**Hand-over after the customer visit: cordless pool cleaning robot**

The customer is a consumer brand selling pool care to owners of small private pools. It has everything made under contract. It wants a cordless robot that cleans flat pool floors unattended, for owners who don't want a hose or a mains cable in the water. Volume is 20,000 a year.

What it must do:
- Clean floors up to 60 m² in one charge of 75 minutes, turning back at walls by itself. Wall corners are square or coved to about 150 mm radius.
- Hold 4.5 litres of wet debris (45 N) and keep back grit of 0.3 mm and larger. The owner empties and rinses it without tools.
- Let the owner adjust its path to the pool's shape, without tools.
- Stop by itself when out of the water. Show its charge on the outside.

Limits:
- The robot within 460 × 460 × 280 mm, for the retail carton, and 5.5 kg dry.
- Rating plate: 11.1 V, 35 W, IP68 to 2 m depth.
- Chlorinated or salt water up to 28 °C, and sun on the poolside.
- Lifted out full by one handhold: 100 N. Owners fetch it from the floor with a 3 mm cord.
- It charges from the brand's stock 12.6 V, 1 A adapter, full within 8 hours. The adapter's cord is 4.5 mm thick. The connector is ours to design.

Price: the brand needs an ex-works price under US$75, battery included.

Our maker is a plastics moulder that also assembles small appliances. Its largest press takes pieces up to about 460 mm across, and it won't run a mould with more than two side slides. Assembly is by hand, with screwdrivers and hand presses.

---

I start with the loads. The robot may weigh 5.5 kg; I aim for 4.6 kg, which is 45 N. With 45 N of wet debris that makes 90 N, so the 100 N lift at one handhold is the real case for handle, latches and tray. At 2 m the water presses with 20 kPa. A draw of 35 W for 75 minutes needs 44 Wh.

**One motor for suction and travel**

The obvious layout has a pump motor and two geared wheel motors. That puts three turning shafts through seals and adds two gearboxes, which a US$75 robot can't carry. The pump must throw its water out somewhere, so I let that jet push the robot. All wheels then run free, and only one shaft leaves the dry space.

I size the jet for 1 L/s. An outlet 41 mm wide and 12.2 mm high has 500 mm², so the water leaves at 2.0 m/s and pushes with 1 kg/s × 2.0 m/s = 2.0 N. The brushes should take about 0.4 N. The remaining 1.6 N balances the drag of a body 0.4 × 0.2 m at roughly 0.27 m/s. In 75 minutes that is 1,200 m of travel. With a suction mouth 140 mm wide it sweeps about 170 m², nearly three times the largest floor, which a wandering path needs. In the mouth's chimney the water rises at 0.3 m/s, faster than 1 mm sand sinks.

The robot must also reverse. A valve with its own actuator would need a second sealed shaft. Instead, the impeller has six straight radial vanes and works in both directions. Round it stands an acetal rotor with two mirrored scrolls and one mouth. When the motor reverses, the swirl drags the rotor through 180° to the other duct, against a rib in the casing. It has no floor or roof, so pressure doesn't clamp it. It seals only by small gaps and loses some flow there.

The impeller is 52 mm across and turns at 1,580 rpm, a rim speed of 4.3 m/s. Put straight on a small motor at 6,600 rpm, it would have to be 12 mm across for the same rim speed, and 1 L/s would have to enter at over 8 m/s. So I gear down: a brass pinion of 17 teeth and an acetal gear of 71, module 0.7, give 4.18 to 1. I estimate 0.105 N m at the impeller, or 0.027 N m at the motor with gear losses. A brushed size 540 motor is rated at 0.034 N m and costs less than a brushless one with its driver. At the peak of 0.21 N m the teeth push with 0.21 / 0.0249 = 8.5 N, little for two 625 bearings.

Six 18650 cells, three in series and two in parallel, give 11.1 V × 4 Ah = 44.4 Wh, or 76 minutes at 35 W. The pump should take 2.6 A, 29 W, and that difference is my reserve for ageing. Three cells alone would last 38 minutes.

**Keeping 2 m of water out**

Motor, gears, pack and both boards share one housing. Its ABS base is also the roof of the pump, which saves a piece and brings the motor's heat to moving water. A die-cast aluminium cradle clasps the motor and is bedded on 2 mm of that floor. The lid is clear polycarbonate, so the four charge lights shine through without a sealed window. A magnet in the outside switch works a Hall sensor through the same wall.

The lid sits on a 3 mm O-ring in a groove 2.3 mm deep, squeezed by 23%, with sixteen screws outside it. The pressure on 87 × 153 mm is 270 N and pushes the joint together. The 5 mm stainless shaft passes two lip seals with grease between them. Its lower end is a 4 mm neck, so no groove or cross hole scrapes the lips during assembly. The two bearing seats lie in different pieces, so both are bored after moulding, located from the same two pegs.

Two stainless screws through the floor sense water, and the motor stops when they are dry. An accelerometer on the main board feels the bump at a wall. The leads end in keyed plugs and run outside a fence round the gears. The charging leads are 200 mm long, so the lid can lie beside the base while they are plugged in.

**Catch, shell and wheels**

The debris stays low, in a black ABS tray. Its inside is about 1,000 cm² × 61 mm, or 6 L before the wheel hoods and ballast. A bag would hold as much but is unpleasant to rinse, so a rigid PP frame with 250 µm mesh lies over the tray, its rim clamped between tray and cover. Silicone flaps close the inlet and two screened drains.

Tray and cover part at 89 mm above the floor, so each is one moulding of 400 × 415 mm that fits the 460 mm press and opens up and down, with slides only for the tray's two axle bores. Four acetal latches hold them together. Slides for the cover's eight hinge ears would break the two-slide limit, so the ears are drilled in a jig. Cover, dome and handle frame are ASA for the sun; the tray, lower down and black, and the hidden pump casing and housing base are cheaper ABS. At 20,000 a year moulds pay for nearly every plastic piece. The steel and silicone flats are blanked.

The sealed housing displaces about a litre, which takes 10 N off the robot's weight under water. Four coated steel plates of 186 g low in the tray add 6.4 N of weight under water. I estimate 6 N left on the wheels in all, so without the plates it would hardly stay down.

The robot balances on two side wheels of 72 mm. An end wheel at each nose hangs 5 mm higher, and the jet rocks the robot about 1.7° onto the leading one. The front wheel sits in a drum that the owner sets to one of five angles up to 25° each way, with a pull-out pin. Eight small rollers meet coved corners before the shell does.

**Putting it together and opening it**

The power unit is closed and leak-tested on the bench before it goes into the cover, so a bad seal shows early. The pump casing, power unit, dome, switch and frame follow. The dome and frame screws enter from below, inside the cover and out of the sun. The tray is fitted out separately. Its end wheels are each welded from two halves by ultrasound, which screwdrivers and hand presses can't do: the maker must have a welder, or the halves need snaps. For a new pack, the service shop takes off frame and dome, lifts out the power unit and undoes its sixteen screws. The light board, gear and bridge must come off too, since the pack lies under the bridge; I accept that for a rare job.

**Against the brief**

- Size: met, 409 × 415 × 248 mm against 460 × 460 × 280. Dry mass: met, 4.6 kg against 5.5.
- Debris, 4.5 L: the tray has the room, since hoods, chimney and ballast take under 1 L of its 6; whether the inlet flap still opens under a full catch is to be tested. Grit of 0.3 mm: the 250 µm mesh keeps it back, but the filter's rim is clamped without a gasket; to be tested. Emptying without tools: met, with four hand latches and a filter that lifts out.
- 75 minutes at 11.1 V and 35 W: to be tested. On paper new cells last 76 minutes at the full 35 W, and about 90 at the pump's 29 W. 60 m²: to be tested.
- Turning at walls: to be tested. On a square wall the latch lips, 204 mm out, touch before the rollers at 179 mm, so they will scuff until a soft bumper, not yet drawn, stands proud of them.
- Adjustable path: partly met. The steered wheel touches only when it leads, so the robot curves one way and runs straight back. Is that enough for the buyer? If not, the rear wheel needs a drum and pin too, and the tray's mould a second seat for them.
- Stop in air and charge lights: provided, to be tested.
- IP68 to 2 m: to be tested, including how far the housing's floor bends. The shaft is not hardened, so the lips will wear it in time and let water in to the lithium cells. It must be surface-hardened by a low-temperature process that keeps 316 rustproof, at some cost per shaft, and the seals' life then tested in gritty salt water.
- Water at 28 °C: I estimate the motor can stays under 65 °C; to be tested.
- Chlorine, salt and sun: to be tested. Most wetted pieces are plastic, rubber or 316. The ballast and the switch's magnet depend on their coatings, and a deep chip will rust. The four latch washers are 301 spring steel, which pits in such water; they must be 316. The tray's ABS stands the sun less well than ASA, and must give way to it if the test goes badly.
- 100 N at one handhold: to be tested through frame, feet and latches.
- 3 mm cord: missed at the eyes. They are 4 mm wide, but only 1.3 mm is free between them and the dome, so the cord must be tied round an arm of the frame. The dome's roof must dip 3 mm under the eyes, which leaves 1.3 + 3 = 4.3 mm. Charging within 8 hours: I estimate 5 to 6; to be tested. The plug's grommet fits the 4.5 mm cord, and ribs 3.6 mm apart pinch it; their hold is to be tested.
- US$75: not costed, which must be done before release. The single motor and shaft exit, the brushed motor and the straight-pull mouldings serve it.

**Soft shaft and tight cord eyes**

The model that follows still has the soft shaft, the flat roof under the eyes, the 301 washers, the latch lips without a bumper and the fixed rear wheel. The first four hold up release; the rear wheel waits for the buyer's answer.

design.py (build123d, millimetres) builds the pieces and their assembly, and ends with product, the parts list, where each made piece names the folder of its shop programs. Its other words: bodies: what moves as one, the first standing still; joins: how the copies of a body hold; joints: a tree, each at 0 in the pose drawn; flexible: thin and springy; stops: copies that meet at the end of a range; couples: gears, screws, belts and cables; rolls: how it runs on the floor; cables: drawn only; order: each copy with the way it comes from, and how far; show: about six seconds of the product at work; along: threaded on before the wire is fixed; bends: pressed aside as the other moves; in_place: wound, tied or threaded where it sits; limbs: a latch, tab or flap that bends as part of its piece; carries: the load of its use; yearly: how many are made in a year; spec: the ratings, loads, sizes and flows of such a product; drives: what moves each axis. Part 1 of 3:

FILE: design.py
"""Cordless pool cleaning robot. x across, y along the travel (charge lights at +y, charging socket at -y), z up."""
from functools import cache
from math import acos, atan2, cos, degrees, hypot, pi, radians, sin, tan

from build123d import *


WALL = 3  # tray, cover and sealed housing
SKIN = 2.5  # dome, handle frame and small mouldings

# Plan of the shell: a quarter of the rim, from the side to the nose
RIM = [(200, 0), (198, 45), (193.5, 81), (186.5, 101), (176, 115), (156, 132), (133, 147), (98, 167), (63, 185), (35, 197), (12, 205.5), (0, 207.5)]
RIM_R = 196  # mean distance of the six faces from the centre
FACET = 28.7  # angle of the four slanted faces
SEAM_Z = 89
LEDGE_Z = 84.5  # seat of the filter
FILTER_T = 2.5
REBATE = 1.6  # the tray's rim, outside the cover's tongue
TONGUE = 2.1  # the tongue's outer face, from the rim

# Tray
SOLE = [(168, 0), (167.5, 40), (166, 74), (162, 91), (153, 102), (136, 115), (116, 128), (85, 147), (55, 162), (31, 172), (11, 180), (0, 184)]
SOLE_Z, TRAY_BAND_Z = 20, 81
MOUTH = 70, 12.5  # half sizes of the suction mouth
MOUTH_Z = 10, 48  # its lip and the top of its chimney
STRIP_PITCH = 50  # between the two screws of a flap strip
INLET_SCREW_Y = 21
FLAP_T, STRIP_T = 1.5, 0.91
SPIGOT, FLAP_GRIP, BRUSH_GRIP = 5.2, 1.25, 2.1  # spigots through flaps and brushes take the screws' load and leave a sixth of squeeze
DRAIN_X, SCREEN_X, SCREEN = 96, 121.5, (21, 30)  # screws of the drain flaps; middle and half sizes of the mesh over each drain
DRAIN_WINDOW, DRAIN_WINDOWS = (8.5, 4.5), [(SCREEN_X + s * 9.5, 11.4 * k) for s in (-1, 1) for k in range(-2, 3)]  # they empty it in about 10 s
BRUSHES = [(0, -58, 0), (-68, 52, 14), (68, 52, -14)]  # x, y, angle
BRUSH_L, BRUSH_PITCH = 120, 104
BRISTLE = 1, 0.8  # width and thickness at the tip; bristles this thin drag with about 0.4 N in all, against a jet of 2 N
BRUSH_Z = -0.3  # free length: every tip presses on the floor, and the jet rocks the leading ones 1.4 to 2.2 into it
WEIGHTS = [(sx * 66, y) for sx in (-1, 1) for y in (-88, 62)]  # under water it balances on the side wheels
WEIGHT = 110, 46, 4.76
WEIGHT_PITCH, WEIGHT_Z = 70, 32

# Wheels
WHEEL_R, WHEEL_W, WHEEL_X = 36, 35, 187
WHEEL_GROOVES = 24
WELL_X = 167.5  # wall behind the side wheel
AXLE_D, AXLE_RIB_X = 6, 148
END_R, END_W, END_Y, END_Z = 20, 18, 173, 25
END_PIN, END_POCKET_R, END_WEB, END_SPOKES = (4, 35), 13, 2, 4
ROLLER_R, ROLLER_W, ROLLER_Z = 11.5, 5.5, 24
ROLLER_PIN = 3, 16
ROLLER_BARB, END_BARB = 0.15, 0.22  # on each side of the slots that the pins snap into
ROLLERS = [(2, 167.5), (93, 156.5)]  # along a slanted face, and out from the centre
INSERT_R, INSERT_Z = 34, 50.5
PIVOT_D, PIVOT_Z = 9, 62
STEER, STEER_STEP = 25, 12.5
LOCK_R, LOCK_ANGLE, LOCK_D, STOP_D = 25, -35, 3.5, 4.2
LOCK_RING, LOCK_GLAND = (3, 1.5), (5.8, 1.9)  # the O-ring that grips the locking pin, and its seat

# Cover
COVER_BAND_Z = 99
SIDE_SLOPE = 0.44
TOP_ARC = [(100, 162.5), (170, 143), (220, 114)]  # radius and height of the cover's top
COLLAR_Z, COLLAR_W = 165.5, 4
DECK_Z = 121  # floor of the well that takes the pump
TROUGH = [(100, 26, 139), (126, 25.5, 139), (154, 25.5, 132), (184, 26, 119), (214, 26, 103)]  # y, half width and height of the floor
TROUGH_LEAN = 30
RECESS = [(131, -30), (154, -54), (215, -57), (215, 57), (154, 54), (131, 30), (131, 21), (136, 0), (131, -21)]  # hand recess, with a ridge down its back
RECESS_Z = 92.5
COVER_VENTS = [(68, 106), (98, 77), (117, 48), (122.5, 0)]
PAD_SCREWS = [(168, -35), (168, 35)]
DOME_SCREWS = [(sx * 90, sy * 30) for sx in (-1, 1) for sy in (-1, 1)]
DOME_POST_Z = 168
DECK_DRAIN = 50, 80  # four holes empty the well, and so dry the water electrodes
FOOT_SCREW, FOOT_SEAT_Z = (160, 91.5), 123

# Latches, in the frame of a slanted face: along it, out from the centre, up
LATCH_T, LATCH_W, LINK_W = 7.3, 78, 35
HINGE_N, HINGE_Z, KNUCKLE_R = 189, 111, 4.8
LATCH_PIN = 3, 88
KNURL, EAR_BORE = (3.2, 4), 3.1
SHELF_Z = 117, 119.5
CATCH_N, CATCH_Z = 191.5, 81.5  # the tray's ledge that the hooks pass under
BEAD, BEAD_N, HOOK_W, HOOK_RAMP = 0.9, 186.7, 14, 40
LATCH_OPEN, LATCH_SWING, HOOK_GIVE = 80, 162, 6.5
LATCH_WASHER, LINK_GAP = (3.4, 6.2, 0.15, 0.65), 0.3  # a curved spring washer beside the link: bore, outside, strip, height as fitted (1.25 free)
POCKET_RIB_X = 27

# Dome: height, y of the nose, and the side from the nose's crease round to y = 0
DOME_RIM_Z = 156
DOME = [
    (167, 126.5, [(21.5, 123.5), (46, 109), (82, 83), (107, 45), (116, 0)]),
    (195, 95, [(32, 90), (50, 79), (68, 64), (87, 36), (94, 0)]),
    (234, 50, [(48, 31), (53, 26), (58, 19), (62, 10), (63, 0)]),
]
DOME_TOP = 233, 147  # height and radius of its top, under the crown
SCOOP = [(195.5, [(36, 98), (52, 77), (68, 44), (74, 0)]), (236, [(36, 56), (43, 41), (50, 22), (55, 0)])]
DOME_VENTS = [(76.5, 69.5), (108, 0), (73, 47), (84, 0)]
NOSE_VENTS = [(0, 98), (0, 79), (-24, -98), (24, -98)]
SOCKET_AT, SOCKET_TILT = (0, -115, 192), 5
SOCKET, SOCKET_FLOOR = (13.5, 13.25), 12  # half width and half height of its mouth; length of its floor
DENT, DENT_X, DENT_Z = (3, 7), 14.9, 7.5  # the plug's catches drop into them: from and to behind the mouth, outer face and top
LIGHT_Y, LIGHT = 55, (43, 12)
BEZEL_Z, BEZEL_TILT, BEZEL = 229.3, 28, 1  # the bevel round the light window

# Handle frame: x, height at y = 0, half width and height of the top's edge, half width and height of the lower edge, height of the underside at y = 0
CROWN = [(0, 243, 67, 222, 71, 216.3, 235), (23, 242.3, 63, 223.5, 67.5, 218, 234.5), (35, 241, 47, 230.5, 51.5, 224.5, 234),
         (48, 239, 30.5, 235, 35.5, 229.2, 233.5)]
ARM = [CROWN[-1], (56, 236.2, 29.5, 232.6, 35, 227.2, 231), (70, 229.8, 30.5, 226, 37, 218.5, 222), (88, 220.5, 34, 216, 42, 206, 210),
       (112, 206.5, 43, 200.5, 52, 188, 196),
       (136, 190.5, 53, 182.5, 63, 167, 180), (160, 173, 62, 163.5, 73, 144, 163), (188, 151, 70, 142, 83, 118, 141)]
WINDOW = [(85, -20), (153, -50), (161, -20), (161, 20), (153, 50), (85, 20)]
SADDLE = [(37, 240, 37, 232.5), (40, 242.2, 36, 233.5), (56, 237.8, 26, 232.5), (68, 232.2, 22, 227.8), (71, 228.5, 21, 226.3)]  # x, height, half width and height of its foot
EYE_POCKET, EYE_Z, EYES = (49, 59, -13, 13), 235.5, [(55, 8)]  # pockets and holes for the retrieval cord
NOTCH = 5, -64  # half width and end of the notch over the socket
FOOT = [(150, 70.5), (166, 74.8), (169.5, 72.5), (178, 72.5), (178, 60), (205, 60), (205, 112), (161, 116), (145, 98), (152, 80)]
FOOT_BED = [(148, 55), (205, 55), *FOOT[-4:], (149.5, 70)]
WEB = {151: [(66, 156), (69, 141), (71.8, 141), (69.3, 153), (67.2, 156)], 166: [(73, 140), (74, 132), (77.4, 132), (76.5, 137), (74.2, 140)]}  # from each leg to its foot: y and z at two x
FOOT_Z, FOOT_SUNK, FOOT_PROUD = 127, 2, 0.7
GRIP_Y, LIP_Z = 61.5, (152, 159)
CAP_D, CAP_STEM, CAP_T = 19, 9, 1.1
SLOT = 12, -21.1, 1  # half width, rear and front end of the slider's slot
TRACK_Z, SLIDE = 232, 15
SLIDER = 15, -22, 17  # half width and ends of its plate
SLIDER_BEVEL = 2.5, 1  # length and depth; it keeps the plate's rear end clear of the crown
TAB, TAB_Z = (22.5, 6.8), 248
DETENT_Y, DETENT_ROOT, DETENT_GIVE = 14, 4, 3.8
MAGNET, MAGNET_Z = (15, 5, 3), TRACK_Z + 0.2  # it lies flat, poles up and down: 6 mT at the Hall switch when forward, 0.7 when back
TAB_Y = SLOT[2] - TAB[1] / 2 - 0.2

# Pilot holes, bosses and clearance holes of the thread-forming screws
BIG = dict(d=3.5, pilot=2.8, boss=7, clear=3.9)
SMALL = dict(d=2.9, pilot=2.3, boss=6, clear=3.3)
TINY = dict(d=2.2, pilot=1.8, boss=5, clear=2.7)

# Filter
FILTER = [(0, -166), (122, -100), (122, 100), (0, 166), (-122, 100), (-122, -100)]
FILTER_TOP_Z, FILTER_SHOULDER, FILTER_RIB, MESH_T = 104, 48, 7, 0.3
FIN_H, GRIP_FIN, KEY_FIN = 12, (34, 82), (176, 202)  # height of its fins, and their ends along y

# Pump
# At 1580 rpm the impeller's rim runs at 4.3 m/s and gives 7 to 8 kPa, which drives 1 L/s through ducts and outlet; that takes 0.105 N m.
FUNNEL_D, EYE_D = 43, 34
PUMP_Z, PUMP_ROOF_Z = DECK_Z + SKIN, 138
IMPELLER_R, VANES, VANE_Z, HUB_Z = 26, 6, PUMP_Z + 1, (124, 134.8)
CHAMBER, CHAMBER_R = (57, 52), 18  # half sizes and corner radius
DUCT_X, RAMP = 20.5, (83, 116)
OUTLET_Z = 141.5, 153.7
ROTOR_Z, ROTOR_R, STOP_R = (PUMP_Z + 0.2, PUMP_ROOF_Z - 0.3), 47, 50
SCROLL_R, SCROLL_SHIFT = 36, 7  # inner radius and offset of the twin scroll
SPIGOT_D, SPIGOT_Z = 12, HUB_Z[1] + 0.5  # the volute rotor turns on it
DECK_SCREWS = [(sx * 71, sy * 14) for sx in (-1, 1) for sy in (-1, 1)]
CASING_SCREWS = [(sx * 58.5, sy * 47) for sx in (-1, 1) for sy in (-1, 1)]
CASING_PEGS, CASING_PEG_D = [(s * 59.3, 8) for s in (-1, 1)], 3.6  # the power unit goes on them one way only

# Sealed power unit
BASE_Z = PUMP_ROOF_Z + WALL
SEAL_LINE, SEAL_R, CORD, GROOVE = (43.5, 76.5), 16.5, 3, (4, 2.3)  # O-ring: half sizes of its centre line, corner radius, cord, groove
LID_Z = BASE_Z + GROOVE[1]
LID = [(LID_Z, 44, 77), (192, 42.5, 75.5), (217, 38, 58), (225, 35, 37)]  # height and half sizes
SCREW_LINE = 7.5  # the lid's screws stand this far outside the O-ring
LID_STATIONS = [(SEAL_LINE[0], 16, 0), (SEAL_LINE[0], 42, 0), (SEAL_LINE[0] - 1, 65.6, 20), (28, SEAL_LINE[1], 88)]  # x, y on the O-ring, and the way out
SHAFT_D, SHAFT_Z = 5, (122, 212.5)
NECK_D, NECK_Z = 4, (135.3, 136.7)  # the impeller's end, and the cone up from it
DRIVE_PIN = 2, 12
BEARING, SEAL = (5, 16, 5), (5, 13, 5)  # 625 ball bearing; lip seal
BEARING_Z, BEARING_SEAT = (151.5, 195), BEARING[1] - 0.06  # tight in plastic to 65 C
SEAT_LEAD, SHOULDER_D = 0.6, 13.9  # lead-in of both bearing seats; bore of the lower one's shoulder, which leads the seals in
CLIP_T, NECK_CLIP_T = 0.7, 0.6  # DIN 6799
MODULE, PINION_TEETH, GEAR_TEETH, BACKLASH = 0.7, 17, 71, 0.07
MOTOR_Y = -MODULE * (PINION_TEETH + GEAR_TEETH) / 2
MOTOR_Z, MOTOR_D, MOTOR_L, MOTOR_SHAFT, MOTOR_BOSS, MOTOR_SCREW_X = 199, 35.8, 50, 3.175, 13, 12.5  # size 540
GEAR_Z, GEAR_HUB_Z, PINION_Z = (204.6, 210.2), 202.6, (204.2, 212)  # the pinion is pressed flush with the motor shaft's end
PINION_BORE, PINION_LEAD = 3.15, 0.4
END_PLAY = 0.3
CLIP_Z, NECK_CLIP_Z = (BEARING_Z[0] + BEARING[2], BEARING_Z[1] - CLIP_T - END_PLAY, GEAR_Z[1] + 0.1), HUB_Z[0] - NECK_CLIP_T
DRIVE_PIN_Z = HUB_Z[1] - 1.2, GEAR_HUB_Z + 1.1
BRIDGE_Z, BRIDGE_X, FENCE_Z = 152, 34, 210
BRIDGE_SCREWS = [(s * BRIDGE_X, y) for s in (-1, 1) for y in (-42, 2)]
BRIDGE_PEGS, BRIDGE_PEG_D = [(s * BRIDGE_X, -6.5) for s in (-1, 1)], 4  # both bearing seats are bored from them
SINK = [(22, -70), (22, -49), (28.5, -49), (28.5, -36.5), (38, -36.5), (38, -11.5), (28.5, -11.5), (28.5, 10), (12, 10), (12, -12)]  # half of the heat sink's foot
SINK_BED, SINK_Z = BASE_Z - 1, (BASE_Z - 0.9, BASE_Z + 2.1, 186)  # its bed in the floor; underside and top of its foot, top of its cheeks
CELL_D, PACK_L, PACK_Y = 18.6, 69, 41.5  # 18650 cells in their sleeve
SHELF_PACK_Z, PAD_T = 181, 4
BOARD_T = 1.6
MAIN_BOARD, MAIN_R, MAIN_Z, MAIN_SCREWS = (-32, 32, 26, 66), 2, 189, [(sx * 28, y) for sx in (-1, 1) for y in (30, 62)]
LIGHT_BOARD = [(-29, -7), (29, -7), (29, 26), (19.5, 26), (19.5, 54), (-19.5, 54), (-19.5, 26), (-29, 26)]  # narrow, so that the main board's plugs stay in reach
LIGHT_R, LIGHT_Z, LIGHT_SCREWS = 3, 213.2, [(-23.5, 19), (23.5, 19)]
LED_X, LED_Y, RIBBON_Y, HALL_Y = (-13.5, -4.5, 4.5, 13.5), 51.5, 38, 0.6
ELECTRODES = [(-30, -62), (30, -62)]
ELECTRODE_RING, ELECTRODE_GLAND, TAG_T = (4, 1.2), (7, 0.95), 0.5  # the O-ring on each electrode, and its seat
PIN_RING, PIN_GLAND = (4, 1.5), (7.6, 1.2)  # the same for each charging pin
PIN_X, PIN_Z, PIN_D, PIN_Y = 5, 204.6, 4, (-101.5, -70, -59.5)  # charging pins: tip, collar and tail
PIN_COLLAR, PIN_SLOT, PIN_THREAD, PIN_WALL = (8.5, 1.5), (0.8, 1), (4, 0.7, 2.5), 3.5  # M4, ending 2.5 short of the collar; the lid's wall there

# Charging plug: its nose at y = 0, its seam on z = 0
PLUG_NOSE, PLUG_BODY, PLUG_WALL = (13.2, 28, 12.8), (14.8, 78, 13.6), 2  # half width, length, half height
PLUG_OUT, PLUG_IN = 33, 27.5
PLUG_SCREWS = [(0, -22), (0, -60)]
PLUG_GRIP, PLUG_GRIP_Y = (14, 19, 4.5), -38.5
LEAF, LEAF_X, LEAF_FORKS = (13, 3), 11, (-68.5, -63.5)  # each grip's spring leaf: width and thickness, outer face, the ribs that hold its root
BARB, BARB_Y, CATCH_GIVE = (7, 1.3), (DENT[0] - PLUG_IN - 0.1, DENT[1] - PLUG_IN), 2  # width and height over the nose; its ends; degrees that free it
BARB_BACK, BARB_RAMP = 48, 27  # it goes in with 8 N and holds about 14, or lets go when the grips are squeezed with 8
CONTACT, CONTACT_Y, CONTACT_Z, CONTACT_RAMP = (7, 12.5, 0.25), -3, 11, 10  # the pins press each ramp down by 1.1, less the plug's play
PLUG_STEP = 2.5, -17  # depth and end of the channels that the contacts lie in
CORD_D, GROMMET_D = 4.5, 6


SIGNS = [(1, 1), (-1, 1), (-1, -1), (1, -1)]
SIDES = [Rot(0, 0, 0), Rot(0, 0, 180)]
UP = Align.CENTER, Align.CENTER, Align.MIN
DOWN = Align.CENTER, Align.CENTER, Align.MAX


def fourfold(points):
    """The points, mirrored into all four quarters."""
    return sorted({(sx * x, sy * y) for x, y in points for sx, sy in SIGNS})


def quartered(shape):
    """The shape, mirrored into all four quarters."""
    return [side * half for side in SIDES for half in (shape, shape.mirror(Plane.XZ))]


def on_facets(along, out=0, z=0):
    """That place on each of the four slanted faces, with y pointing outward."""
    return [Rot(0, 0, turn - side * FACET) * Pos(side * along, out, z) for turn in (0, 180) for side in (1, -1)]


def polar(r, angle):
    return r * cos(radians(angle)), r * sin(radians(angle))


def rect(half_x, half_y, x=0, y=0):
    return [(x - half_x, y - half_y), (x + half_x, y - half_y), (x + half_x, y + half_y), (x - half_x, y + half_y)]


def span(x0, x1, y0, y1):
    return [(x0, y0), (x1, y0), (x1, y1), (x0, y1)]


def outline(points, r=0, grow=0, z=0):
    """A polygon, given anticlockwise, moved outward by grow, with corners of radius r (one, or one each)."""
    corners, edges = [], []
    for i, point in enumerate(points):
        here = Vector(*point, z)
        come, go = (here - Vector(*points[i - 1], z)).normalized(), (Vector(*points[(i + 1) % len(points)], z) - here).normalized()
        turn = atan2(come.cross(go).Z, come.dot(go))
        out = Vector(come.Y + go.Y, -come.X - go.X).normalized()
        here += out * (grow / cos(turn / 2))
        radius = r[i] if isinstance(r, list) else r
        radius = radius and max(radius + (grow if turn > 0 else -grow), 0.3)
        back = radius * abs(tan(turn / 2))
        corners.append((here - come * back, here - out * (back * tan(turn / 4)), here + go * back, radius))
    for before, (start, middle, end, radius) in zip(corners[-1:] + corners, corners):
        edges.append(Edge.make_line(before[2], start))
        if radius:
            edges.append(Edge.make_three_point_arc(start, middle, end))
    return Wire(edges)


def prism(points, z0, z1, draft=1, r=0, grow=0):
    """That outline at z0, narrowing toward z1 by the draft angle."""
    return Solid.make_loft([outline(points, r, grow, z0), outline(points, r, grow - tan(radians(draft)) * abs(z1 - z0), z1)], ruled=True)


def post(at, d, root, tip, draft=0.6):
    """A boss or core pin along z, d across at its tip."""
    plane = Plane((*at, root), z_dir=(0, 0, tip - root))
    if not draft:
        return Solid.make_cylinder(d / 2, abs(tip - root), plane)
    return Solid.make_cone(d / 2 + tan(radians(draft)) * abs(tip - root), d / 2, abs(tip - root), plane)


def peg(at, d, root, tip, draft=0.6):
    """A locating peg that stands up, with a lead-in."""
    return post(at, d, root, tip - 1, draft).fuse(Solid.make_cone(d / 2, d / 2 - 0.6, 1, Plane((*at, tip - 1))))


def pilot(at, screw, mouth, depth):
    """The cored hole for a thread-forming screw."""
    return post(at, screw["pilot"] - 0.01 * min(abs(depth), 10), mouth, mouth + depth)


def rod(d, x0, x1, y=0, z=0):
    """A cylinder along x."""
    return Solid.make_cylinder(d / 2, abs(x1 - x0), Plane((min(x0, x1), y, z), z_dir=(1, 0, 0)))


def across(points, x0, x1, r=0, draft=0):
    """An outline in y and z, carried from x0 to x1."""
    return Plane.YZ * prism(points, x0, x1, draft, r)


def arch(r, x0, x1, y, z, lean=1.5):
    """A wheel's pocket: round over the axle at y, z, open below, with draft on all sides."""
    def section(x):
        shoulder, low = Vector(0, *polar(r, lean)), z - r - 20
        flare, rise = tan(radians(lean)), tan(radians(0.7)) * (1 if x > (x0 + x1) / 2 else -1)
        at = lambda v, w: Vector(x - rise * (w - z), y + v, w)
        foot = shoulder.Y + (z + shoulder.Z - low) * flare
        a, b, c, d = at(foot, low), at(shoulder.Y, z + shoulder.Z), at(-shoulder.Y, z + shoulder.Z), at(-foot, low)
        return Wire([Edge.make_line(a, b), Edge.make_three_point_arc(b, at(0, z + r), c), Edge.make_line(c, d), Edge.make_line(d, a)])
    return Solid.make_loft([section(x0), section(x1)], ruled=True)


def pin_slot(pin, z, barb=END_BARB):
    """A slot along x, open below, into which an axle pin snaps."""
    half, throat = pin[0] / 2, pin[0] / 2 - barb
    side = [(half + 0.3, SOLE_Z - 1), (half + 0.1, SOLE_Z), (throat, z - 0.5 * pin[0]), (throat, z - 0.27 * pin[0]), (half + 0.01, z - 0.1 * pin[0]),
            (half - 0.03, z + pin[0] / 2)]
    return across(side + [(-y, w) for y, w in side[::-1]], -pin[1], pin[1]) & prism(rect(pin[1] / 2 + 0.4, pin[0]), SOLE_Z - 2, z + pin[0])


def plan(quarter, z, inset=0, nose=0):
    """The six-sided plan at that height, drawn in by inset; nose is the angle of its point at each end."""
    points = [Vector(x, y) * (1 - inset / RIM_R) for x, y in quarter]
    way = Vector(*polar(1, 180 - nose))
    return Wire([Edge.make_spline([(sx * p.X, sy * p.Y, z) for p in points], [(0, sy, 0), (sx * way.X, sy * way.Y, 0)], parameters=PLAN_STEPS) for sx, sy in SIGNS])


PLAN_STEPS = [sum(hypot(b[0] - a[0], b[1] - a[1]) for a, b in zip(RIM[:i], RIM[1:i + 1])) for i in range(len(RIM))]


def band(z0, inset0, z1, inset1):
    return Solid.make_loft([plan(RIM, z0, inset0), plan(RIM, z1, inset1)], ruled=True)


def drawn_in(point, inset):
    return [v * (1 - inset / hypot(*point)) for v in point]


def dome_plan(row, inset=0, z=None):
    """A level section of the dome: an arc across each nose, and a curve round each side."""
    height, nose, side = row
    z, side = height if z is None else z, [drawn_in(p, inset) for p in side]
    (x, y), half = side[0], side + [(x, -y) for x, y in side[-2::-1]]
    sides = [Edge.make_spline([(s * a, s * b, z) for a, b in half]) for s in (1, -1)]
    noses = [Edge.make_three_point_arc((s * x, -s * y, z), (0, -s * (nose - inset), z), (-s * x, -s * y, z)) for s in (1, -1)]
    return Wire([sides[0], noses[0], sides[1], noses[1]])


def dome_band(z0, inset0, z1, inset1):
    return Solid.make_loft([dome_plan(DOME[0], inset0, z0), dome_plan(DOME[0], inset1, z1)], ruled=True)


def turned(profile):
    """A round piece along z, from its radii and heights."""
    with BuildPart() as piece:
        with BuildSketch(Plane.XZ):
            Polygon(*profile, align=None)
        revolve(axis=Axis.Z)
    return solid(piece)


def solid(builder):
    """The one solid that a builder has made."""
    (body,) = builder.part.solids()
    return body


LATCHES = on_facets(LATCH_T)
LID_PLACES = [Pos(sx * x, sy * y) * Rot(0, 0, degrees(atan2(sy * sin(radians(out)), sx * cos(radians(out))))) for x, y, out in LID_STATIONS for sx, sy in SIGNS]
LID_SCREWS = [tuple((place * Pos(SCREW_LINE, 0)).position)[:2] for place in LID_PLACES]
ROLLER_PLACES = [place for along, out in ROLLERS for place in on_facets(along, out)]
SOCKET_PLACE = Pos(SOCKET_AT) * Rot(-SOCKET_TILT, 0, 0)


# ---------------------------------------------------------------- tray

@cache
def tray_hull(inset=0):
    """The tray's sloping wall and floor, below the rim."""
    return Solid.make_loft([plan(SOLE, SOLE_Z + inset, inset * 0.8, 20), plan(RIM, TRAY_BAND_Z + inset / 2, 0.3 + inset * 1.3)], ruled=True)


def tray_pockets(grow=0):
    """Wheel wells and latch scoops; with grow, the hoods over them."""
    wells = [side * arch(WHEEL_R + 4 + grow, WELL_X - grow, 230, 0, WHEEL_R) for side in SIDES]
    rear = arch(END_R + 2.5 + grow, -END_W / 2 - 2 - grow, END_W / 2 + 2 + grow, -END_Y, END_Z)
    front = post((0, END_Y), 2 * (INSERT_R + 0.4 + grow), 10, INSERT_Z + 0.1 + grow)
    rollers = [place * arch(ROLLER_R + 1.2 + grow * 0.7, -ROLLER_W / 2 - 0.7 - grow * 0.7, ROLLER_W / 2 + 0.7 + grow * 0.7, 0, ROLLER_Z) for place in ROLLER_PLACES]
    scoops = [place * prism(span(-LATCH_W / 2 - 1, LATCH_W / 2 + 1, 182, 215), CATCH_Z + grow, 30, -2, 2, grow) for place in LATCHES]
    return [*wells, rear, front, *rollers, *scoops]


def latch_flats(grow=0):
    """The rim is set back behind each paddle."""
    return [place * prism(span(-LATCH_W / 2 - 1, LATCH_W / 2 + 1, CATCH_N, 215), SEAM_Z + 1, 70, -1, 0, grow) for place in LATCHES]


def brush_places():
    return [Pos(x, y, SOLE_Z) * Rot(0, 0, angle) for x, y, angle in BRUSHES]


INLET_SCREWS = [(s * STRIP_PITCH / 2, INLET_SCREW_Y) for s in (-1, 1)]
DRAIN_SCREWS = fourfold([(DRAIN_X, STRIP_PITCH / 2)])
BRUSH_SCREWS = [tuple((place * Pos(s * BRUSH_PITCH / 2, 0)).position)[:2] for place in brush_places() for s in (-1, 1)]
WEIGHT_SCREWS = [(x + s * WEIGHT_PITCH / 2, y) for x, y in WEIGHTS for s in (-1, 1)]
LOCK_HOLES = [(x, END_Y + y) for x, y in (polar(LOCK_R, LOCK_ANGLE + k * STEER_STEP) for k in range(-2, 3))]
FLOOR_Z = SOLE_Z + WALL
ROOF_Z = INSERT_Z + 0.1 + WALL


def steering_slot():
    """The insert's peg runs in it, and its ends stop the steering. Like the lock holes, it opens only into the insert's shut hollow."""
    first, half = 180 - LOCK_ANGLE - STEER, STOP_D / 2 + 0.2
    with BuildPart() as slot:
        with BuildSketch(Plane.XZ):
            Polygon(*span(LOCK_R - half, LOCK_R + half, INSERT_Z, ROOF_Z + 1), align=None)
        revolve(axis=Axis.Z, revolution_arc=2 * STEER - 0.6)
        add([post(polar(LOCK_R, angle), 2 * half, INSERT_Z, ROOF_Z + 1, 0) for angle in (0, 2 * STEER - 0.6)])
    return Pos(0, END_Y) * Rot(0, 0, first + 0.3) * solid(slot)


@cache
def make_tray():
    with BuildPart() as room:
        add(tray_hull(WALL))
        add(band(TRAY_BAND_Z + WALL / 2, 0.3 + WALL * 1.3, LEDGE_Z, 0.2 + WALL * 1.3))
        add(band(LEDGE_Z, REBATE + 0.05, SEAM_Z + 0.5, REBATE - 0.05))
        add(tray_pockets(WALL), mode=Mode.SUBTRACT)
        add(latch_flats(REBATE), mode=Mode.SUBTRACT)
        add([place * prism(rect(ROLLER_PIN[1] / 2 + 2.2, 3.6), ROLLER_Z + 3.5, SOLE_Z, -1, 1) for place in ROLLER_PLACES], mode=Mode.SUBTRACT)
        add(prism(rect(END_PIN[1] / 2 + 2.5, 4.4, 0, -END_Y), END_Z + 4.5, SOLE_Z, -1, 1), mode=Mode.SUBTRACT)
    with BuildPart() as tray:
        add(tray_hull())
        add(band(TRAY_BAND_Z, 0.3, SEAM_Z, 0))
        add(tray_pockets(), mode=Mode.SUBTRACT)
        add(latch_flats(), mode=Mode.SUBTRACT)
        add(room.part, mode=Mode.SUBTRACT)
        # Bead that the latch hooks snap behind
        run = (BEAD + 0.5) / tan(radians(HOOK_RAMP))
        bead = [(BEAD_N - 0.2 - run, CATCH_Z + 0.5), (BEAD_N - 0.2, CATCH_Z - BEAD), (BEAD_N + 0.3, CATCH_Z - BEAD), (BEAD_N + 0.3 + run, CATCH_Z + 0.5)]
        add([place * across(bead, x - 3, x + 3) for place in LATCHES for x in ((HOOK_W - LATCH_W) / 2, (LATCH_W - HOOK_W) / 2)])
        # Suction mouth: a lip below and a chimney inside
        add([prism(rect(*MOUTH), FLOOR_Z - 1, MOUTH_Z[1], 1, 5, 2.6), prism(rect(*MOUTH), SOLE_Z + 1, MOUTH_Z[0], 3, 5, 3.2)])
        add(prism(rect(*MOUTH), MOUTH_Z[1] + 1, MOUTH_Z[0] - 1, -1.2, 5, -0.3), mode=Mode.SUBTRACT)
        # Inner bearing of each side axle
        add([side * prism(span(AXLE_RIB_X, AXLE_RIB_X + 3, -11, 11), FLOOR_Z - 1, WHEEL_R + 9, 0.6) for side in SIDES])
        add([side * prism(span(AXLE_RIB_X + 1, WELL_X - 1, y - 1, y + 1), FLOOR_Z - 1, WHEEL_R + 6, 0.6) for side in SIDES for y in (-9, 9)])
        add([side * rod(AXLE_D + 0.1, AXLE_RIB_X - 1, WELL_X + 2, 0, WHEEL_R) for side in SIDES], mode=Mode.SUBTRACT)
        # Steering pivot and the holes of the locking pin
        add(post((0, END_Y), PIVOT_D + 5.5, ROOF_Z - 1, PIVOT_Z))
        add(post((0, END_Y), PIVOT_D + 0.25, INSERT_Z, PIVOT_Z + 1), mode=Mode.SUBTRACT)
        add([post(at, LOCK_D + 0.3, INSERT_Z, ROOF_Z + 1, 0) for at in LOCK_HOLES], mode=Mode.SUBTRACT)
        add(steering_slot(), mode=Mode.SUBTRACT)
        add([place * pin_slot(ROLLER_PIN, ROLLER_Z, ROLLER_BARB) for place in ROLLER_PLACES] + [Pos(0, -END_Y) * pin_slot(END_PIN, END_Z)], mode=Mode.SUBTRACT)
        # Screw bosses, and the drains with a bed for each screen
        add([post(at, SMALL["boss"], FLOOR_Z - 1, MOUTH_Z[1]) for at in INLET_SCREWS])
        add([post(at, SMALL["boss"], FLOOR_Z - 1, SOLE_Z + 11) for at in DRAIN_SCREWS + BRUSH_SCREWS])
        spigots = [(INLET_SCREWS, MOUTH_Z[1], 1, FLAP_GRIP), (DRAIN_SCREWS, SOLE_Z, -1, FLAP_GRIP), (BRUSH_SCREWS, SOLE_Z, -1, BRUSH_GRIP)]
        add([post(at, SPIGOT, z, z + way * high) for places, z, way, high in spigots for at in places])
        add([prism(rect(0.9, 3, x, y - 4.5), FLOOR_Z - 1, MOUTH_Z[1] - 2, 0.5, 0, 0.2) for x, y in INLET_SCREWS])
        add([post(at, BIG["boss"], FLOOR_Z - 1, WEIGHT_Z) for at in WEIGHT_SCREWS])
        add([pilot(at, SMALL, z + way * high, -way * (9 + high)) for places, z, way, high in spigots for at in places], mode=Mode.SUBTRACT)
        add([post(at, 2.4, SOLE_Z, MOUTH_Z[1] - 11.5) for at in INLET_SCREWS], mode=Mode.SUBTRACT)
        add([pilot(at, BIG, WEIGHT_Z, -9.5) for at in WEIGHT_SCREWS], mode=Mode.SUBTRACT)
        add([side * prism(rect(*DRAIN_WINDOW, *at), SOLE_Z - 1, FLOOR_Z + 1, 2) for side in SIDES for at in DRAIN_WINDOWS], mode=Mode.SUBTRACT)
        add([side * prism(rect(*SCREEN, SCREEN_X), FLOOR_Z - MESH_T, FLOOR_Z + 1, -5, 2, 0.2) for side in SIDES], mode=Mode.SUBTRACT)
    return solid(tray)


# ---------------------------------------------------------------- cover

def cover_top(inset=0):
    """All that lies under the cover's vaulted top."""
    arc = [Vector(r, 0, z - inset * lean) for (r, z), lean in zip(TOP_ARC, (1, 1.08, 1.3))]
    corners = [arc[2], Vector(arc[2].X, 0, 60), Vector(0, 0, 60), Vector(0, 0, arc[0].Z), arc[0]]
    return Solid.revolve(Face(Wire([Edge.make_three_point_arc(*arc), *(Edge.make_line(a, b) for a, b in zip(corners, corners[1:]))])), 360, Axis.Z)


def cover_side(inset=0, top=175):
    """All that lies inside the cover's sloping side, above its band."""
    return band(COVER_BAND_Z, 0.4 + inset, top, 0.4 + inset + (top - COVER_BAND_Z) * SIDE_SLOPE)


@cache
def cover_hull(inset=0):
    with BuildPart() as hull:
        add(cover_side(inset * 1.1))
        add(cover_top(inset), mode=Mode.INTERSECT)
    return solid(hull)


def trough(grow=0):
    def section(y, half, floor):
        flare = (175 - floor) * tan(radians(TROUGH_LEAN))
        return Plane.XZ.offset(-y) * outline([(-half, floor), (half, floor), (half + flare, 175), (-half - flare, 175)], [9, 9, 0, 0], grow)
    return Solid.make_loft([section(*row) for row in TROUGH])


def latch_pockets():
    return [place * prism(span(-LATCH_W / 2 - 0.5, LATCH_W / 2 + 0.5, 182, 200), SHELF_Z[0], 84, -0.7) for place in LATCHES]


@cache
def cover_room(inset=WALL):
    """The cover's hollow, at that depth under its outer face."""
    with BuildPart() as room:
        add(cover_hull(inset))
        add(band(SEAM_Z - 4, inset * 1.1 + 0.15, COVER_BAND_Z, inset * 1.1 + 0.4))
        add(dome_band(DECK_Z - inset, 0.8 - inset, COLLAR_Z + 5, -1.2 - inset), mode=Mode.SUBTRACT)
        add([side * trough(inset * 1.1) for side in SIDES], mode=Mode.SUBTRACT)
        add([side * prism(RECESS, RECESS_Z - inset, 170, -3.5, 5, inset) for side in SIDES], mode=Mode.SUBTRACT)
    return solid(room)


def foot_prisms(points=FOOT, grow=0, draft=0.6):
    """The plan of the frame's four feet."""
    return quartered(prism(points, FOOT_Z - grow, 156, draft, [2 * (p in FOOT[-3:-1]) for p in points], grow))


def foot_beds(grow=0):
    """The feet lie nearly flush, in shallow beds."""
    with BuildPart() as beds:
        add(foot_prisms(FOOT_BED, 0.1 + grow, -0.6))
        add(cover_hull(FOOT_SUNK + grow), mode=Mode.SUBTRACT)
    return beds.part


def foot_places():
    return [Pos(x, y) * Rot(0, 0, degrees(atan2(y, x))) for x, y in fourfold([FOOT_SCREW])]


DECK_HOLES = [((0, 0), FUNNEL_D + 0.5), *((at, 4) for at in fourfold([DECK_DRAIN]))]


def cover_vent_holes():
    return [post(at, 3, 150, 163, 0) for at in fourfold(COVER_VENTS)]


@cache
def cover_moulding():
    with BuildPart() as tongue:  # it enters the tray and clamps the filter
        add(band(LEDGE_Z + FILTER_T, TONGUE + 0.05, SEAM_Z, TONGUE))
        add(latch_flats(TONGUE + 0.1), mode=Mode.SUBTRACT)
    with BuildPart() as room:
        add(cover_room())
        add([place * prism(span(-LATCH_W / 2 - 4, LATCH_W / 2 + 4, 179, 215), 80, 150, -0.8) for place in LATCHES], mode=Mode.SUBTRACT)
        add(foot_beds(WALL - 0.4), mode=Mode.SUBTRACT)
        add([post(at, 18.5, 150, FOOT_SEAT_Z - SKIN, 1) for at in fourfold([FOOT_SCREW])], mode=Mode.SUBTRACT)
    with BuildPart() as ears:  # they run on down to the band
        add(across([(182, 93), (HINGE_N + 3.6, 93), (HINGE_N + 3.4, HINGE_Z + 4), (182, HINGE_Z + 4.4)], -50, 50, [0, 0, 4, 0]))
        add(prism(rect(LATCH_PIN[1] / 2, 30, 0, HINGE_N), 120, 90, -1), mode=Mode.INTERSECT)
    with BuildPart() as cover:
        add(cover_hull())
        add([band(SEAM_Z, 0, COVER_BAND_Z, 0.4), tongue.part])
        add(dome_band(150, -1.2 - COLLAR_W, COLLAR_Z, -0.6 - COLLAR_W))
        add(dome_band(DECK_Z, 0.8, COLLAR_Z + 5, -1.2), mode=Mode.SUBTRACT)
        add([side * trough() for side in SIDES], mode=Mode.SUBTRACT)
        add([side * prism(RECESS, RECESS_Z, 170, -3.5, 5) for side in SIDES], mode=Mode.SUBTRACT)
        add(foot_beds(), mode=Mode.SUBTRACT)
        add([place * ears.part for place in LATCHES])
        add([place * prism(span(-LATCH_W / 2 - 0.5, LATCH_W / 2 + 0.5, 181, 215), SHELF_Z[1], 150, -2, 2) for place in LATCHES], mode=Mode.SUBTRACT)
        add(room.part, mode=Mode.SUBTRACT)
        add(latch_pockets(), mode=Mode.SUBTRACT)
        add([place * prism(rect(0.9, 1.5, s * POCKET_RIB_X, 182.4), SHELF_Z[0] + 0.5, HINGE_Z - 6, 0.7) for place in LATCHES for s in (-1, 1)])
        add(cover_vent_holes(), mode=Mode.SUBTRACT)
        # Seats for the frame's feet
        add([post(at, 14, 150, FOOT_SEAT_Z, 1) for at in fourfold([FOOT_SCREW])], mode=Mode.SUBTRACT)
        add([post(at, BIG["clear"], FOOT_SEAT_Z - 4, FOOT_SEAT_Z + 1, 0) for at in fourfold([FOOT_SCREW])], mode=Mode.SUBTRACT)
        # Hollow posts for the dome, bosses for the pump, the inlet and the drains
        add([post(at, 12, DECK_Z - 1, DOME_POST_Z, 1) for at in DOME_SCREWS] + [post(at, BIG["boss"], DECK_Z - 1, DECK_Z - 13.5) for at in DECK_SCREWS])
        add([post(at, 7.6, DECK_Z - WALL - 1, DOME_POST_Z - SKIN, 1) for at in DOME_SCREWS] + [pilot(at, BIG, DECK_Z, -11.5) for at in DECK_SCREWS],
            mode=Mode.SUBTRACT)
        add([post(at, BIG["clear"], DOME_POST_Z - 4, DOME_POST_Z + 1, 0) for at in DOME_SCREWS], mode=Mode.SUBTRACT)
        add([post(at, d, DECK_Z + 1, DECK_Z - 4, 1) for at, d in DECK_HOLES], mode=Mode.SUBTRACT)
        add([post(at, SMALL["clear"], RECESS_Z - 4, RECESS_Z + 1, 0) for at in fourfold(PAD_SCREWS)], mode=Mode.SUBTRACT)
    return solid(cover)


@cache
def make_cover():
    with BuildPart() as cover:
        add(cover_moulding())
        add([place * rod(EAR_BORE, -LATCH_PIN[1] / 2 - 3, LATCH_PIN[1] / 2 + 3, HINGE_N, HINGE_Z) for place in LATCHES], mode=Mode.SUBTRACT)
    return solid(cover)


def pad_body(inset=0):
    """The side pad fills the floor of the hand recess, and follows the cover's side."""
    with BuildPart() as body:
        add(Solid.make_loft([plan(RIM, RECESS_Z - bool(inset), 0.3 + inset), plan(RIM, 98 - inset / 2, 1.5 + inset), plan(RIM, 101.5 - inset, 5.5 + inset),
                             plan(RIM, 107 - inset, 50)], ruled=True))
        add(prism(RECESS, RECESS_Z - 2, 110, 1, 5, -0.3 - inset), mode=Mode.INTERSECT)
    return solid(body)


def make_side_pad():
    with BuildPart() as pad:
        add(pad_body())
        add(pad_body(SKIN), mode=Mode.SUBTRACT)
        add([post(at, SMALL["boss"], 103, RECESS_Z) for at in PAD_SCREWS])
        add([pilot(at, SMALL, RECESS_Z, 9) for at in PAD_SCREWS], mode=Mode.SUBTRACT)
    return solid(pad)


# ---------------------------------------------------------------- dome

def dome_cap(inset=0):
    top, radius = DOME_TOP
    return rod(2 * (radius - inset), -150, 150, 0, top - radius)


def scoop(grow=0):
    """The hollow over the ledge on each side of the dome."""
    def section(z, side):
        half = [Vector(*drawn_in(p, grow * 1.15), z - grow) for p in side + [(x, -y) for x, y in side[-2::-1]]]
        corners = [half[-1], Vector(130, -130, z - grow), Vector(130, 130, z - grow), half[0]]
        return Wire([Edge.make_spline(half), *(Edge.make_line(a, b) for a, b in zip(corners, corners[1:]))])
    return Solid.make_loft([section(*row) for row in SCOOP], ruled=True)


def shroud(inset=0):
    """The block round the charging socket."""
    x, z = SOCKET[0] + 3.2 - inset, SOCKET[1] + 6 - inset
    def section(y, half, top):
        return Plane.XZ.offset(-y) * outline([(-half - 1.2, -SOCKET[1] - 3), (half + 1.2, -SOCKET[1] - 3), (half, top), (-half, top)], [0, 0, 3.5, 3.5])
    return SOCKET_PLACE * Solid.make_loft([section(inset, x - 0.6, z - 3), section(5 + inset, x - 0.5, z + 1), section(50, x + 1, z + 2)], ruled=True)


def socket_mouth(reach=1):
    """The front of the socket, as deep as its floor."""
    flare, drop = (tan(radians(angle)) * (SOCKET_FLOOR + reach) for angle in (0.6, SOCKET_TILT + 0.6))  # the floor is level
    outer = span(-SOCKET[0] - flare, SOCKET[0] + flare, -SOCKET[1] - drop, SOCKET[1] + flare)
    return SOCKET_PLACE * Solid.make_loft([Plane.XZ.offset(-SOCKET_FLOOR) * outline(rect(*SOCKET)), Plane.XZ.offset(reach) * outline(outer)], ruled=True)


def socket_sides(outside, rear, top):
    """Room along both side walls of the socket, from the front of its dents down through its floor."""
    def section(s, z):
        flare, lean = (tan(radians(angle)) * (top - z) for angle in (0.6, SOCKET_TILT + 0.6))
        return outline(span(*sorted((s * (SOCKET[0] - 2 - tan(radians(0.6)) * (SOCKET[1] - z)), s * (outside + flare))), DENT[0], rear + lean), z=z)
    return [SOCKET_PLACE * Solid.make_loft([section(s, top), section(s, -22)], ruled=True) for s in (-1, 1)]


def socket_slide(reach=1):
    """The mouth and the middle of the socket; its side walls are formed from below."""
    return socket_mouth(reach).cut(*socket_sides(SOCKET[0] + 2, 20, SOCKET[1] + 2))


@cache
def dome_body(inset=0):
    lean = inset * 1.35
    with BuildPart() as cone:
        add(Solid.make_loft([dome_plan(row, lean) for row in DOME]))
        add(dome_cap(inset), mode=Mode.INTERSECT)
        add([side * scoop(inset) for side in SIDES], mode=Mode.SUBTRACT)
    with BuildPart() as brow:  # under the front of the crown
        add(prism([(-40, 30), (40, 30), (19, 86), (-19, 86)], 196, 235, 9, [0, 0, 8, 8], -inset))
        add(dome_cap(inset + 0.3), mode=Mode.INTERSECT)
    with BuildPart() as rim:
        add(dome_band(DOME_RIM_Z - bool(inset), lean - 0.3, DOME[0][0], lean))
        if inset:  # inside both noses the wall runs on down into the rim
            add(dome_cap(inset), mode=Mode.INTERSECT)
    with BuildPart() as body:
        add(cone.part)
        add(rim.part)
        add(brow.part)
        with Locations((0, 0, TRACK_Z - inset)):
            Box(200, 200, 10, align=UP, mode=Mode.SUBTRACT)
    return solid(body)


def stadium(length, width, z0, z1, draft=1):
    return prism(rect(length / 2, width / 2, 0, LIGHT_Y), z0, z1, draft, width / 2 - 0.4)


LIGHT_PLANE = Plane((0, LIGHT_Y, 226.3), z_dir=(0, sin(radians(21)), cos(radians(21))))


def dome_vent_holes():
    return [post(at, 4, 168, 220, 0) for at in fourfold(DOME_VENTS) + NOSE_VENTS]


def sloped(body, low, high):
    """What lies of it between two planes parallel to the light window."""
    with BuildPart() as layer:
        add(body)
        split(bisect_by=LIGHT_PLANE.offset(high), keep=Keep.BOTTOM)
        split(bisect_by=LIGHT_PLANE.offset(low), keep=Keep.TOP)
    return solid(layer)

@cache
def make_dome():
    with BuildPart() as tube:  # the socket's walls inside the dome
        add(SOCKET_PLACE * prism(span(-SOCKET[0] - 2.6, SOCKET[0] + 2.6, 2, 30), SOCKET[1] + 3, -SOCKET[1] - 2.8, 1))
        add(dome_body(1), mode=Mode.INTERSECT)
    with BuildPart() as dome:
        add(dome_body())
        add([shroud(), sloped(stadium(LIGHT[0] - 0.6, LIGHT[1] - 0.6, 214, 232), -6, 0), prism(span(-19.5, 19.5, -117.3, -100), 168, 176, 3, 2)])
        add(SOCKET_PLACE * prism(span(-12.5, 12.5, 4.5, 31), SOCKET[1] + 2.5, 30, -6, 3), mode=Mode.SUBTRACT)
        add([Plane.XZ.offset(75).location * prism(rect(3.9, 3.5, s * PIN_X, PIN_Z + 1.7), 0, 29, 0, 3.3) for s in (-1, 1)])  # humps over the pins
        add(dome_body(SKIN), mode=Mode.SUBTRACT)
        add(tube.part)
        add(socket_slide(), mode=Mode.SUBTRACT)
        add(socket_sides(SOCKET[0], SOCKET_FLOOR + 1, SOCKET[1]), mode=Mode.SUBTRACT)
        add(SOCKET_PLACE * prism(span(-SOCKET[0], SOCKET[0], SOCKET_FLOOR, 40), SOCKET[1], -20, -0.6), mode=Mode.SUBTRACT)
        add([prism(span(x - 2.3, x + 2.3, PIN_Y[0] - 0.5, -70), PIN_Z + 3.3, 200, -1) for x in (-PIN_X, PIN_X)], mode=Mode.SUBTRACT)
        add(socket_sides(DENT_X, DENT[1], DENT_Z), mode=Mode.SUBTRACT)  # the dents are open below
        add(sloped(stadium(LIGHT[0] - 4, LIGHT[1] - 4, 214, 232, 0), -2, 2), mode=Mode.SUBTRACT)
        add(stadium(LIGHT[0] - 6.4, LIGHT[1] - 6.4, 227, 212, -1), mode=Mode.SUBTRACT)
        add(dome_vent_holes(), mode=Mode.SUBTRACT)
        # Guides of the slider, with a notch for each of its positions
        add([prism(span(x - 1.1, x + 1.1, -24, 18), TRACK_Z - 2.3, TRACK_Z + 2, 1) for x in (-SLIDER[0] - 1.25, SLIDER[0] + 1.25)])
        add([post((s * (SLIDER[0] - 1.1), y), 4.2, TRACK_Z + 3, TRACK_Z, 0) for s in (-1, 1) for y in (DETENT_Y, DETENT_Y - SLIDE)], mode=Mode.SUBTRACT)
        add([post(at, BIG["boss"], DOME_POST_Z + 26, DOME_POST_Z) & dome_body(1) for at in DOME_SCREWS])
        add([pilot(at, BIG, DOME_POST_Z, 21.5) for at in DOME_SCREWS], mode=Mode.SUBTRACT)
    return solid(dome)


def make_light_window():
    with BuildPart() as window:
        add(sloped(stadium(LIGHT[0] - 4.2, LIGHT[1] - 4.2, 214, 232, 0), -2, -0.2))
        add([post((x, LIGHT_Y - 0.5), 3, 225.3, 220, 1) for x in LED_X])  # light pipes
    return solid(window)


def make_slider():
    half, rear, front = SLIDER
    with BuildPart() as slider:
        with BuildSketch(Plane.XY.offset(TRACK_Z)):
            Polygon(*span(-half, half, rear, front), align=None)
            with Locations([(s * (half - 1.1), DETENT_Y) for s in (-1, 1)]):
                Circle(1.8)  # detents on two springy arms
            with Locations([(s * (half - 2.9), DETENT_ROOT + 9) for s in (-1, 1)]):
                SlotOverall(18, 1.4, rotation=90, mode=Mode.SUBTRACT)
        extrude(amount=2)
        chamfer(slider.edges().group_by(Axis.Z)[-1].sort_by(Axis.Y)[0], *SLIDER_BEVEL, reference=slider.faces().sort_by(Axis.Z)[-1])
        add(prism(rect(TAB[0] / 2, TAB[1] / 2, 0, TAB_Y), TRACK_Z + 2, TAB_Z, 0.6))
        fillet(slider.edges().group_by(Axis.Z)[-1], 1.5)
        add(prism(rect(MAGNET[0] / 2 - 0.03, MAGNET[1] / 2 - 0.02, 0, TAB_Y), TRACK_Z, MAGNET_Z + MAGNET[2], 0), mode=Mode.SUBTRACT)
        add(prism(rect(7, 1.1, 0, TAB_Y), MAGNET_Z + MAGNET[2], TAB_Z - 2.5, 0.6), mode=Mode.SUBTRACT)
    return solid(slider)


# ---------------------------------------------------------------- handle frame

def frame_section(row, inset=0, sunk=0):
    """Across the frame: a vaulted top, two leaning flanks, and an arched underside."""
    x, high, top_y, top_z, low_y, low_z, under = row
    steep = hypot(1, min(max(abs(x) - 30, 0) / 110, 0.75))
    at = lambda y, z: Vector(x, y, z)
    flank = (at(low_y, low_z) - at(top_y, top_z)).normalized()
    a, b = at(top_y - inset * 0.75, top_z - inset * steep * 0.85), at(low_y - inset * 1.15, low_z) + flank * sunk
    c, d = at(-b.Y, b.Z), at(-a.Y, a.Z)
    return Wire([Edge.make_three_point_arc(d, at(0, high - inset * steep), a), Edge.make_line(a, b), Edge.make_three_point_arc(b, at(0, under - sunk * 2), c),
                 Edge.make_line(c, d)])


def frame_loft(section):
    """The crown and both arms, each through its sections."""
    flip = lambda rows: [(-row[0], *row[1:]) for row in rows[::-1]]
    return [Solid.make_loft([section(row) for row in rows]) for rows in (flip(ARM), flip(CROWN[1:]), flip(CROWN[1:2]) + CROWN[:2], CROWN[1:], ARM)]


def frame_windows(grow=0):
    return [side * prism(WINDOW, 150, 240, -1.5, [3, 7, 30, 30, 7, 3], grow - 0.6) for side in SIDES]


def grip_openings(grow=0):
    return [side * prism(span(140, 220, -GRIP_Y, GRIP_Y), LIP_Z[0] + 0.3, 110, -1, 0, grow) for side in SIDES]


def cover_height(r):
    """Height and slope of the cover's top at that radius."""
    arc = Edge.make_three_point_arc(*TOP_ARC)
    centre, radius = arc.arc_center, arc.radius
    lean = acos((r - centre.X) / radius)
    return centre.Y + radius * sin(lean), 90 - degrees(lean)


CAP_Z, CAP_SLOPE = cover_height(hypot(*FOOT_SCREW))
CAP_PLANE = Plane((0, 0, CAP_Z + FOOT_PROUD + 0.1), z_dir=(sin(radians(CAP_SLOPE)), 0, cos(radians(CAP_SLOPE))))


def cap_disc(d, top, deep=CAP_T):
    """A disc that lies in the slope of a foot, with an upright edge."""
    with BuildPart() as disc:
        add(post((0, 0), d, CAP_Z - 10, CAP_Z + 15, 0))
        split(bisect_by=CAP_PLANE.offset(top), keep=Keep.BOTTOM)
        split(bisect_by=CAP_PLANE.offset(-deep), keep=Keep.TOP)
    return solid(disc)


def saddle():
    """The raised shoulder where each arm leaves the crown."""
    def section(x, high, half, low):
        a, b = Vector(x, -half, low), Vector(x, half, low)
        return Wire([Edge.make_three_point_arc(a, (x, 0, high), b), Edge.make_line(b, a)])
    return Solid.make_loft([section(*row) for row in SADDLE], ruled=True)


def side_slope(z0, z1, inset):
    """The cover's sloping side, carried on upward."""
    return band(z0, 0.4 + inset + (z0 - COVER_BAND_Z) * SIDE_SLOPE, z1, 0.4 + inset + (z1 - COVER_BAND_Z) * SIDE_SLOPE)


def light_bezel():
    plane = Plane((0, LIGHT_Y, BEZEL_Z), x_dir=(1, 0, 0), z_dir=(0, sin(radians(BEZEL_TILT)), cos(radians(BEZEL_TILT))))
    half = LIGHT[1] / 2 / cos(radians(BEZEL_TILT))
    return plane * prism(rect(LIGHT[0] / 2, half), -BEZEL - 1.5, 2, -45, half - 0.4, -1.2)


@cache
def make_handle_frame():
    slot = span(-SLOT[0], SLOT[0], *SLOT[1:])
    notch = span(-NOTCH[0], NOTCH[0], -80, NOTCH[1])
    with BuildPart() as feet:
        add(foot_prisms())
        add(cover_hull(-FOOT_PROUD), mode=Mode.INTERSECT)
    with BuildPart() as lip:  # turned up along each grip
        add(band(LIP_Z[0], 20.6, LIP_Z[1], 23.4))
        add(band(LIP_Z[0] - 1, 25.7, LIP_Z[1] + 1, 25.3), mode=Mode.SUBTRACT)
        add(prism(rect(220, GRIP_Y - 0.2), 150, 165, 3), mode=Mode.INTERSECT)
    with BuildPart() as hollow:
        add(frame_loft(lambda row: frame_section(row, SKIN, 3)))
        add(side_slope(110, 250, FOOT_SUNK), mode=Mode.INTERSECT)
        add(frame_windows(SKIN), mode=Mode.SUBTRACT)
        add([prism(rect(25, 1.1, sx * 177, sy * (GRIP_Y + 1.6)), 120, 180, -0.6) for sx, sy in SIGNS], mode=Mode.SUBTRACT)
        add([side * prism(span(*EYE_POCKET), EYE_Z - 2.2, 245, -3, 1, 2) for side in SIDES], mode=Mode.SUBTRACT)
        add([prism(slot, TRACK_Z + 2.6, 245, -1, 0, 2.2), prism(notch, 212, 230, -1, 0, 2.2), stadium(LIGHT[0] + 4, LIGHT[1] + 4, 215, 240, -1)], mode=Mode.SUBTRACT)
    with BuildPart() as frame:
        add(frame_loft(frame_section))
        add(side_slope(FOOT_Z, 250, -FOOT_PROUD * 1.1 + 0.1), mode=Mode.INTERSECT)
        add([side * saddle() for side in SIDES])
        add(feet.part)
        add(lip.part)
        add(frame_windows(), mode=Mode.SUBTRACT)
        add(hollow.part, mode=Mode.SUBTRACT)
        add(quartered(Solid.make_loft([Plane.YZ * outline(points, z=x) for x, points in WEB.items()], ruled=True)))
        add(cover_hull(FOOT_SUNK - 0.2), mode=Mode.SUBTRACT)
        add(grip_openings(), mode=Mode.SUBTRACT)
        add([prism(slot, TRACK_Z + 2, 250, -2), prism(notch, 212, 230, -2), stadium(*LIGHT, 215, 240, -1)], mode=Mode.SUBTRACT)
        add(light_bezel(), mode=Mode.SUBTRACT)
        add([side * prism(span(*EYE_POCKET), EYE_Z, 245, -8, 1) for side in SIDES], mode=Mode.SUBTRACT)
        add([post(at, 4, EYE_Z - 4, EYE_Z + 1, 0) for at in fourfold(EYES)], mode=Mode.SUBTRACT)
        # Each foot has a well, whose floor the cap clamps to the cover
        add([place * foot_well() for place in foot_places()])
        add([place * cap_disc(CAP_D + 0.6, 3, CAP_T + 0.25) for place in foot_places()], mode=Mode.SUBTRACT)
        add([post(at, CAP_STEM, 150, FOOT_SEAT_Z + SKIN) for at in fourfold([FOOT_SCREW])], mode=Mode.SUBTRACT)
        add([post(at, BIG["clear"], FOOT_SEAT_Z - 1, FOOT_SEAT_Z + 4, 0) for at in fourfold([FOOT_SCREW])], mode=Mode.SUBTRACT)
    return solid(frame)


def foot_well():
    with BuildPart() as well:
        add(post((0, 0), CAP_STEM + 4.2, 150, FOOT_SEAT_Z, 1))
        split(bisect_by=CAP_PLANE.offset(-0.6), keep=Keep.BOTTOM)
    return solid(well)


STEM_Z = FOOT_SEAT_Z + SKIN, FOOT_SEAT_Z + SKIN + 9  # ends of the cap's thread


def make_foot_cap():
    """Its stem is the nut of a screw from inside the cover; its slope keeps it from turning."""
    with BuildPart() as stem:
        add(post((0, 0), CAP_STEM - 0.3, 150, STEM_Z[0]))
        split(bisect_by=CAP_PLANE.offset(-0.5), keep=Keep.BOTTOM)
    with BuildPart() as cap:
        add([cap_disc(CAP_D, 0), stem.part])
        add([pilot((0, 0), BIG, STEM_Z[0], STEM_Z[1] - STEM_Z[0]), post((0, 0), 5, 150, STEM_Z[1])], mode=Mode.SUBTRACT)
        add(post((-CAP_D / 2 - 0.8, 0), 4, 150, FOOT_SEAT_Z, 0), mode=Mode.SUBTRACT)  # nick in its edge
    return solid(cap)


# ---------------------------------------------------------------- latches

def paddle_face(z):
    """How far out the paddle's face lies at that height."""
    return HINGE_N + KNUCKLE_R + (HINGE_Z - z) * 0.09


HOOK_Z = CATCH_Z - BEAD - 0.05
BARB_N = BEAD_N - 0.4 - BEAD / tan(radians(HOOK_RAMP))
# The paddle is drawn with z pointing out of its face, and the hinge on the x axis
PADDLE_PLACE = Pos(0, HINGE_N, HINGE_Z) * Rot(0, 0, 180) * Rot(90, 0, 0)


def thumb_cone(inset=0):
    """The flared lip that a finger lifts."""
    def section(z, half, rise):
        n = paddle_face(z) - inset - 0.3
        a, b = Vector(-half + inset, n, z), Vector(half - inset, n, z)
        c, d = b - Vector(0, 1.9 + inset, 0), a - Vector(0, 1.9 + inset, 0)
        return Wire([Edge.make_three_point_arc(a, (0, n + rise, z), b), Edge.make_line(b, c), Edge.make_line(c, d), Edge.make_line(d, a)])
    return Solid.make_loft([section(102, 4, 0.2), section(86, 14, 2.6), section(66, 30, 6.5)])


def paddle_throats():
    """Behind the barb of each hook."""
    throat = [(BARB_N, HOOK_Z + BEAD), (BEAD_N - 0.4, HOOK_Z), (paddle_face(HOOK_Z) - SKIN, HOOK_Z), (paddle_face(HOOK_Z + 4) - SKIN, HOOK_Z + 4),
              (BARB_N, HOOK_Z + 4)]
    return [across(throat, s * (LATCH_W / 2 - HOOK_W - 1), s * (LATCH_W / 2 + 20)) for s in (-1, 1)]
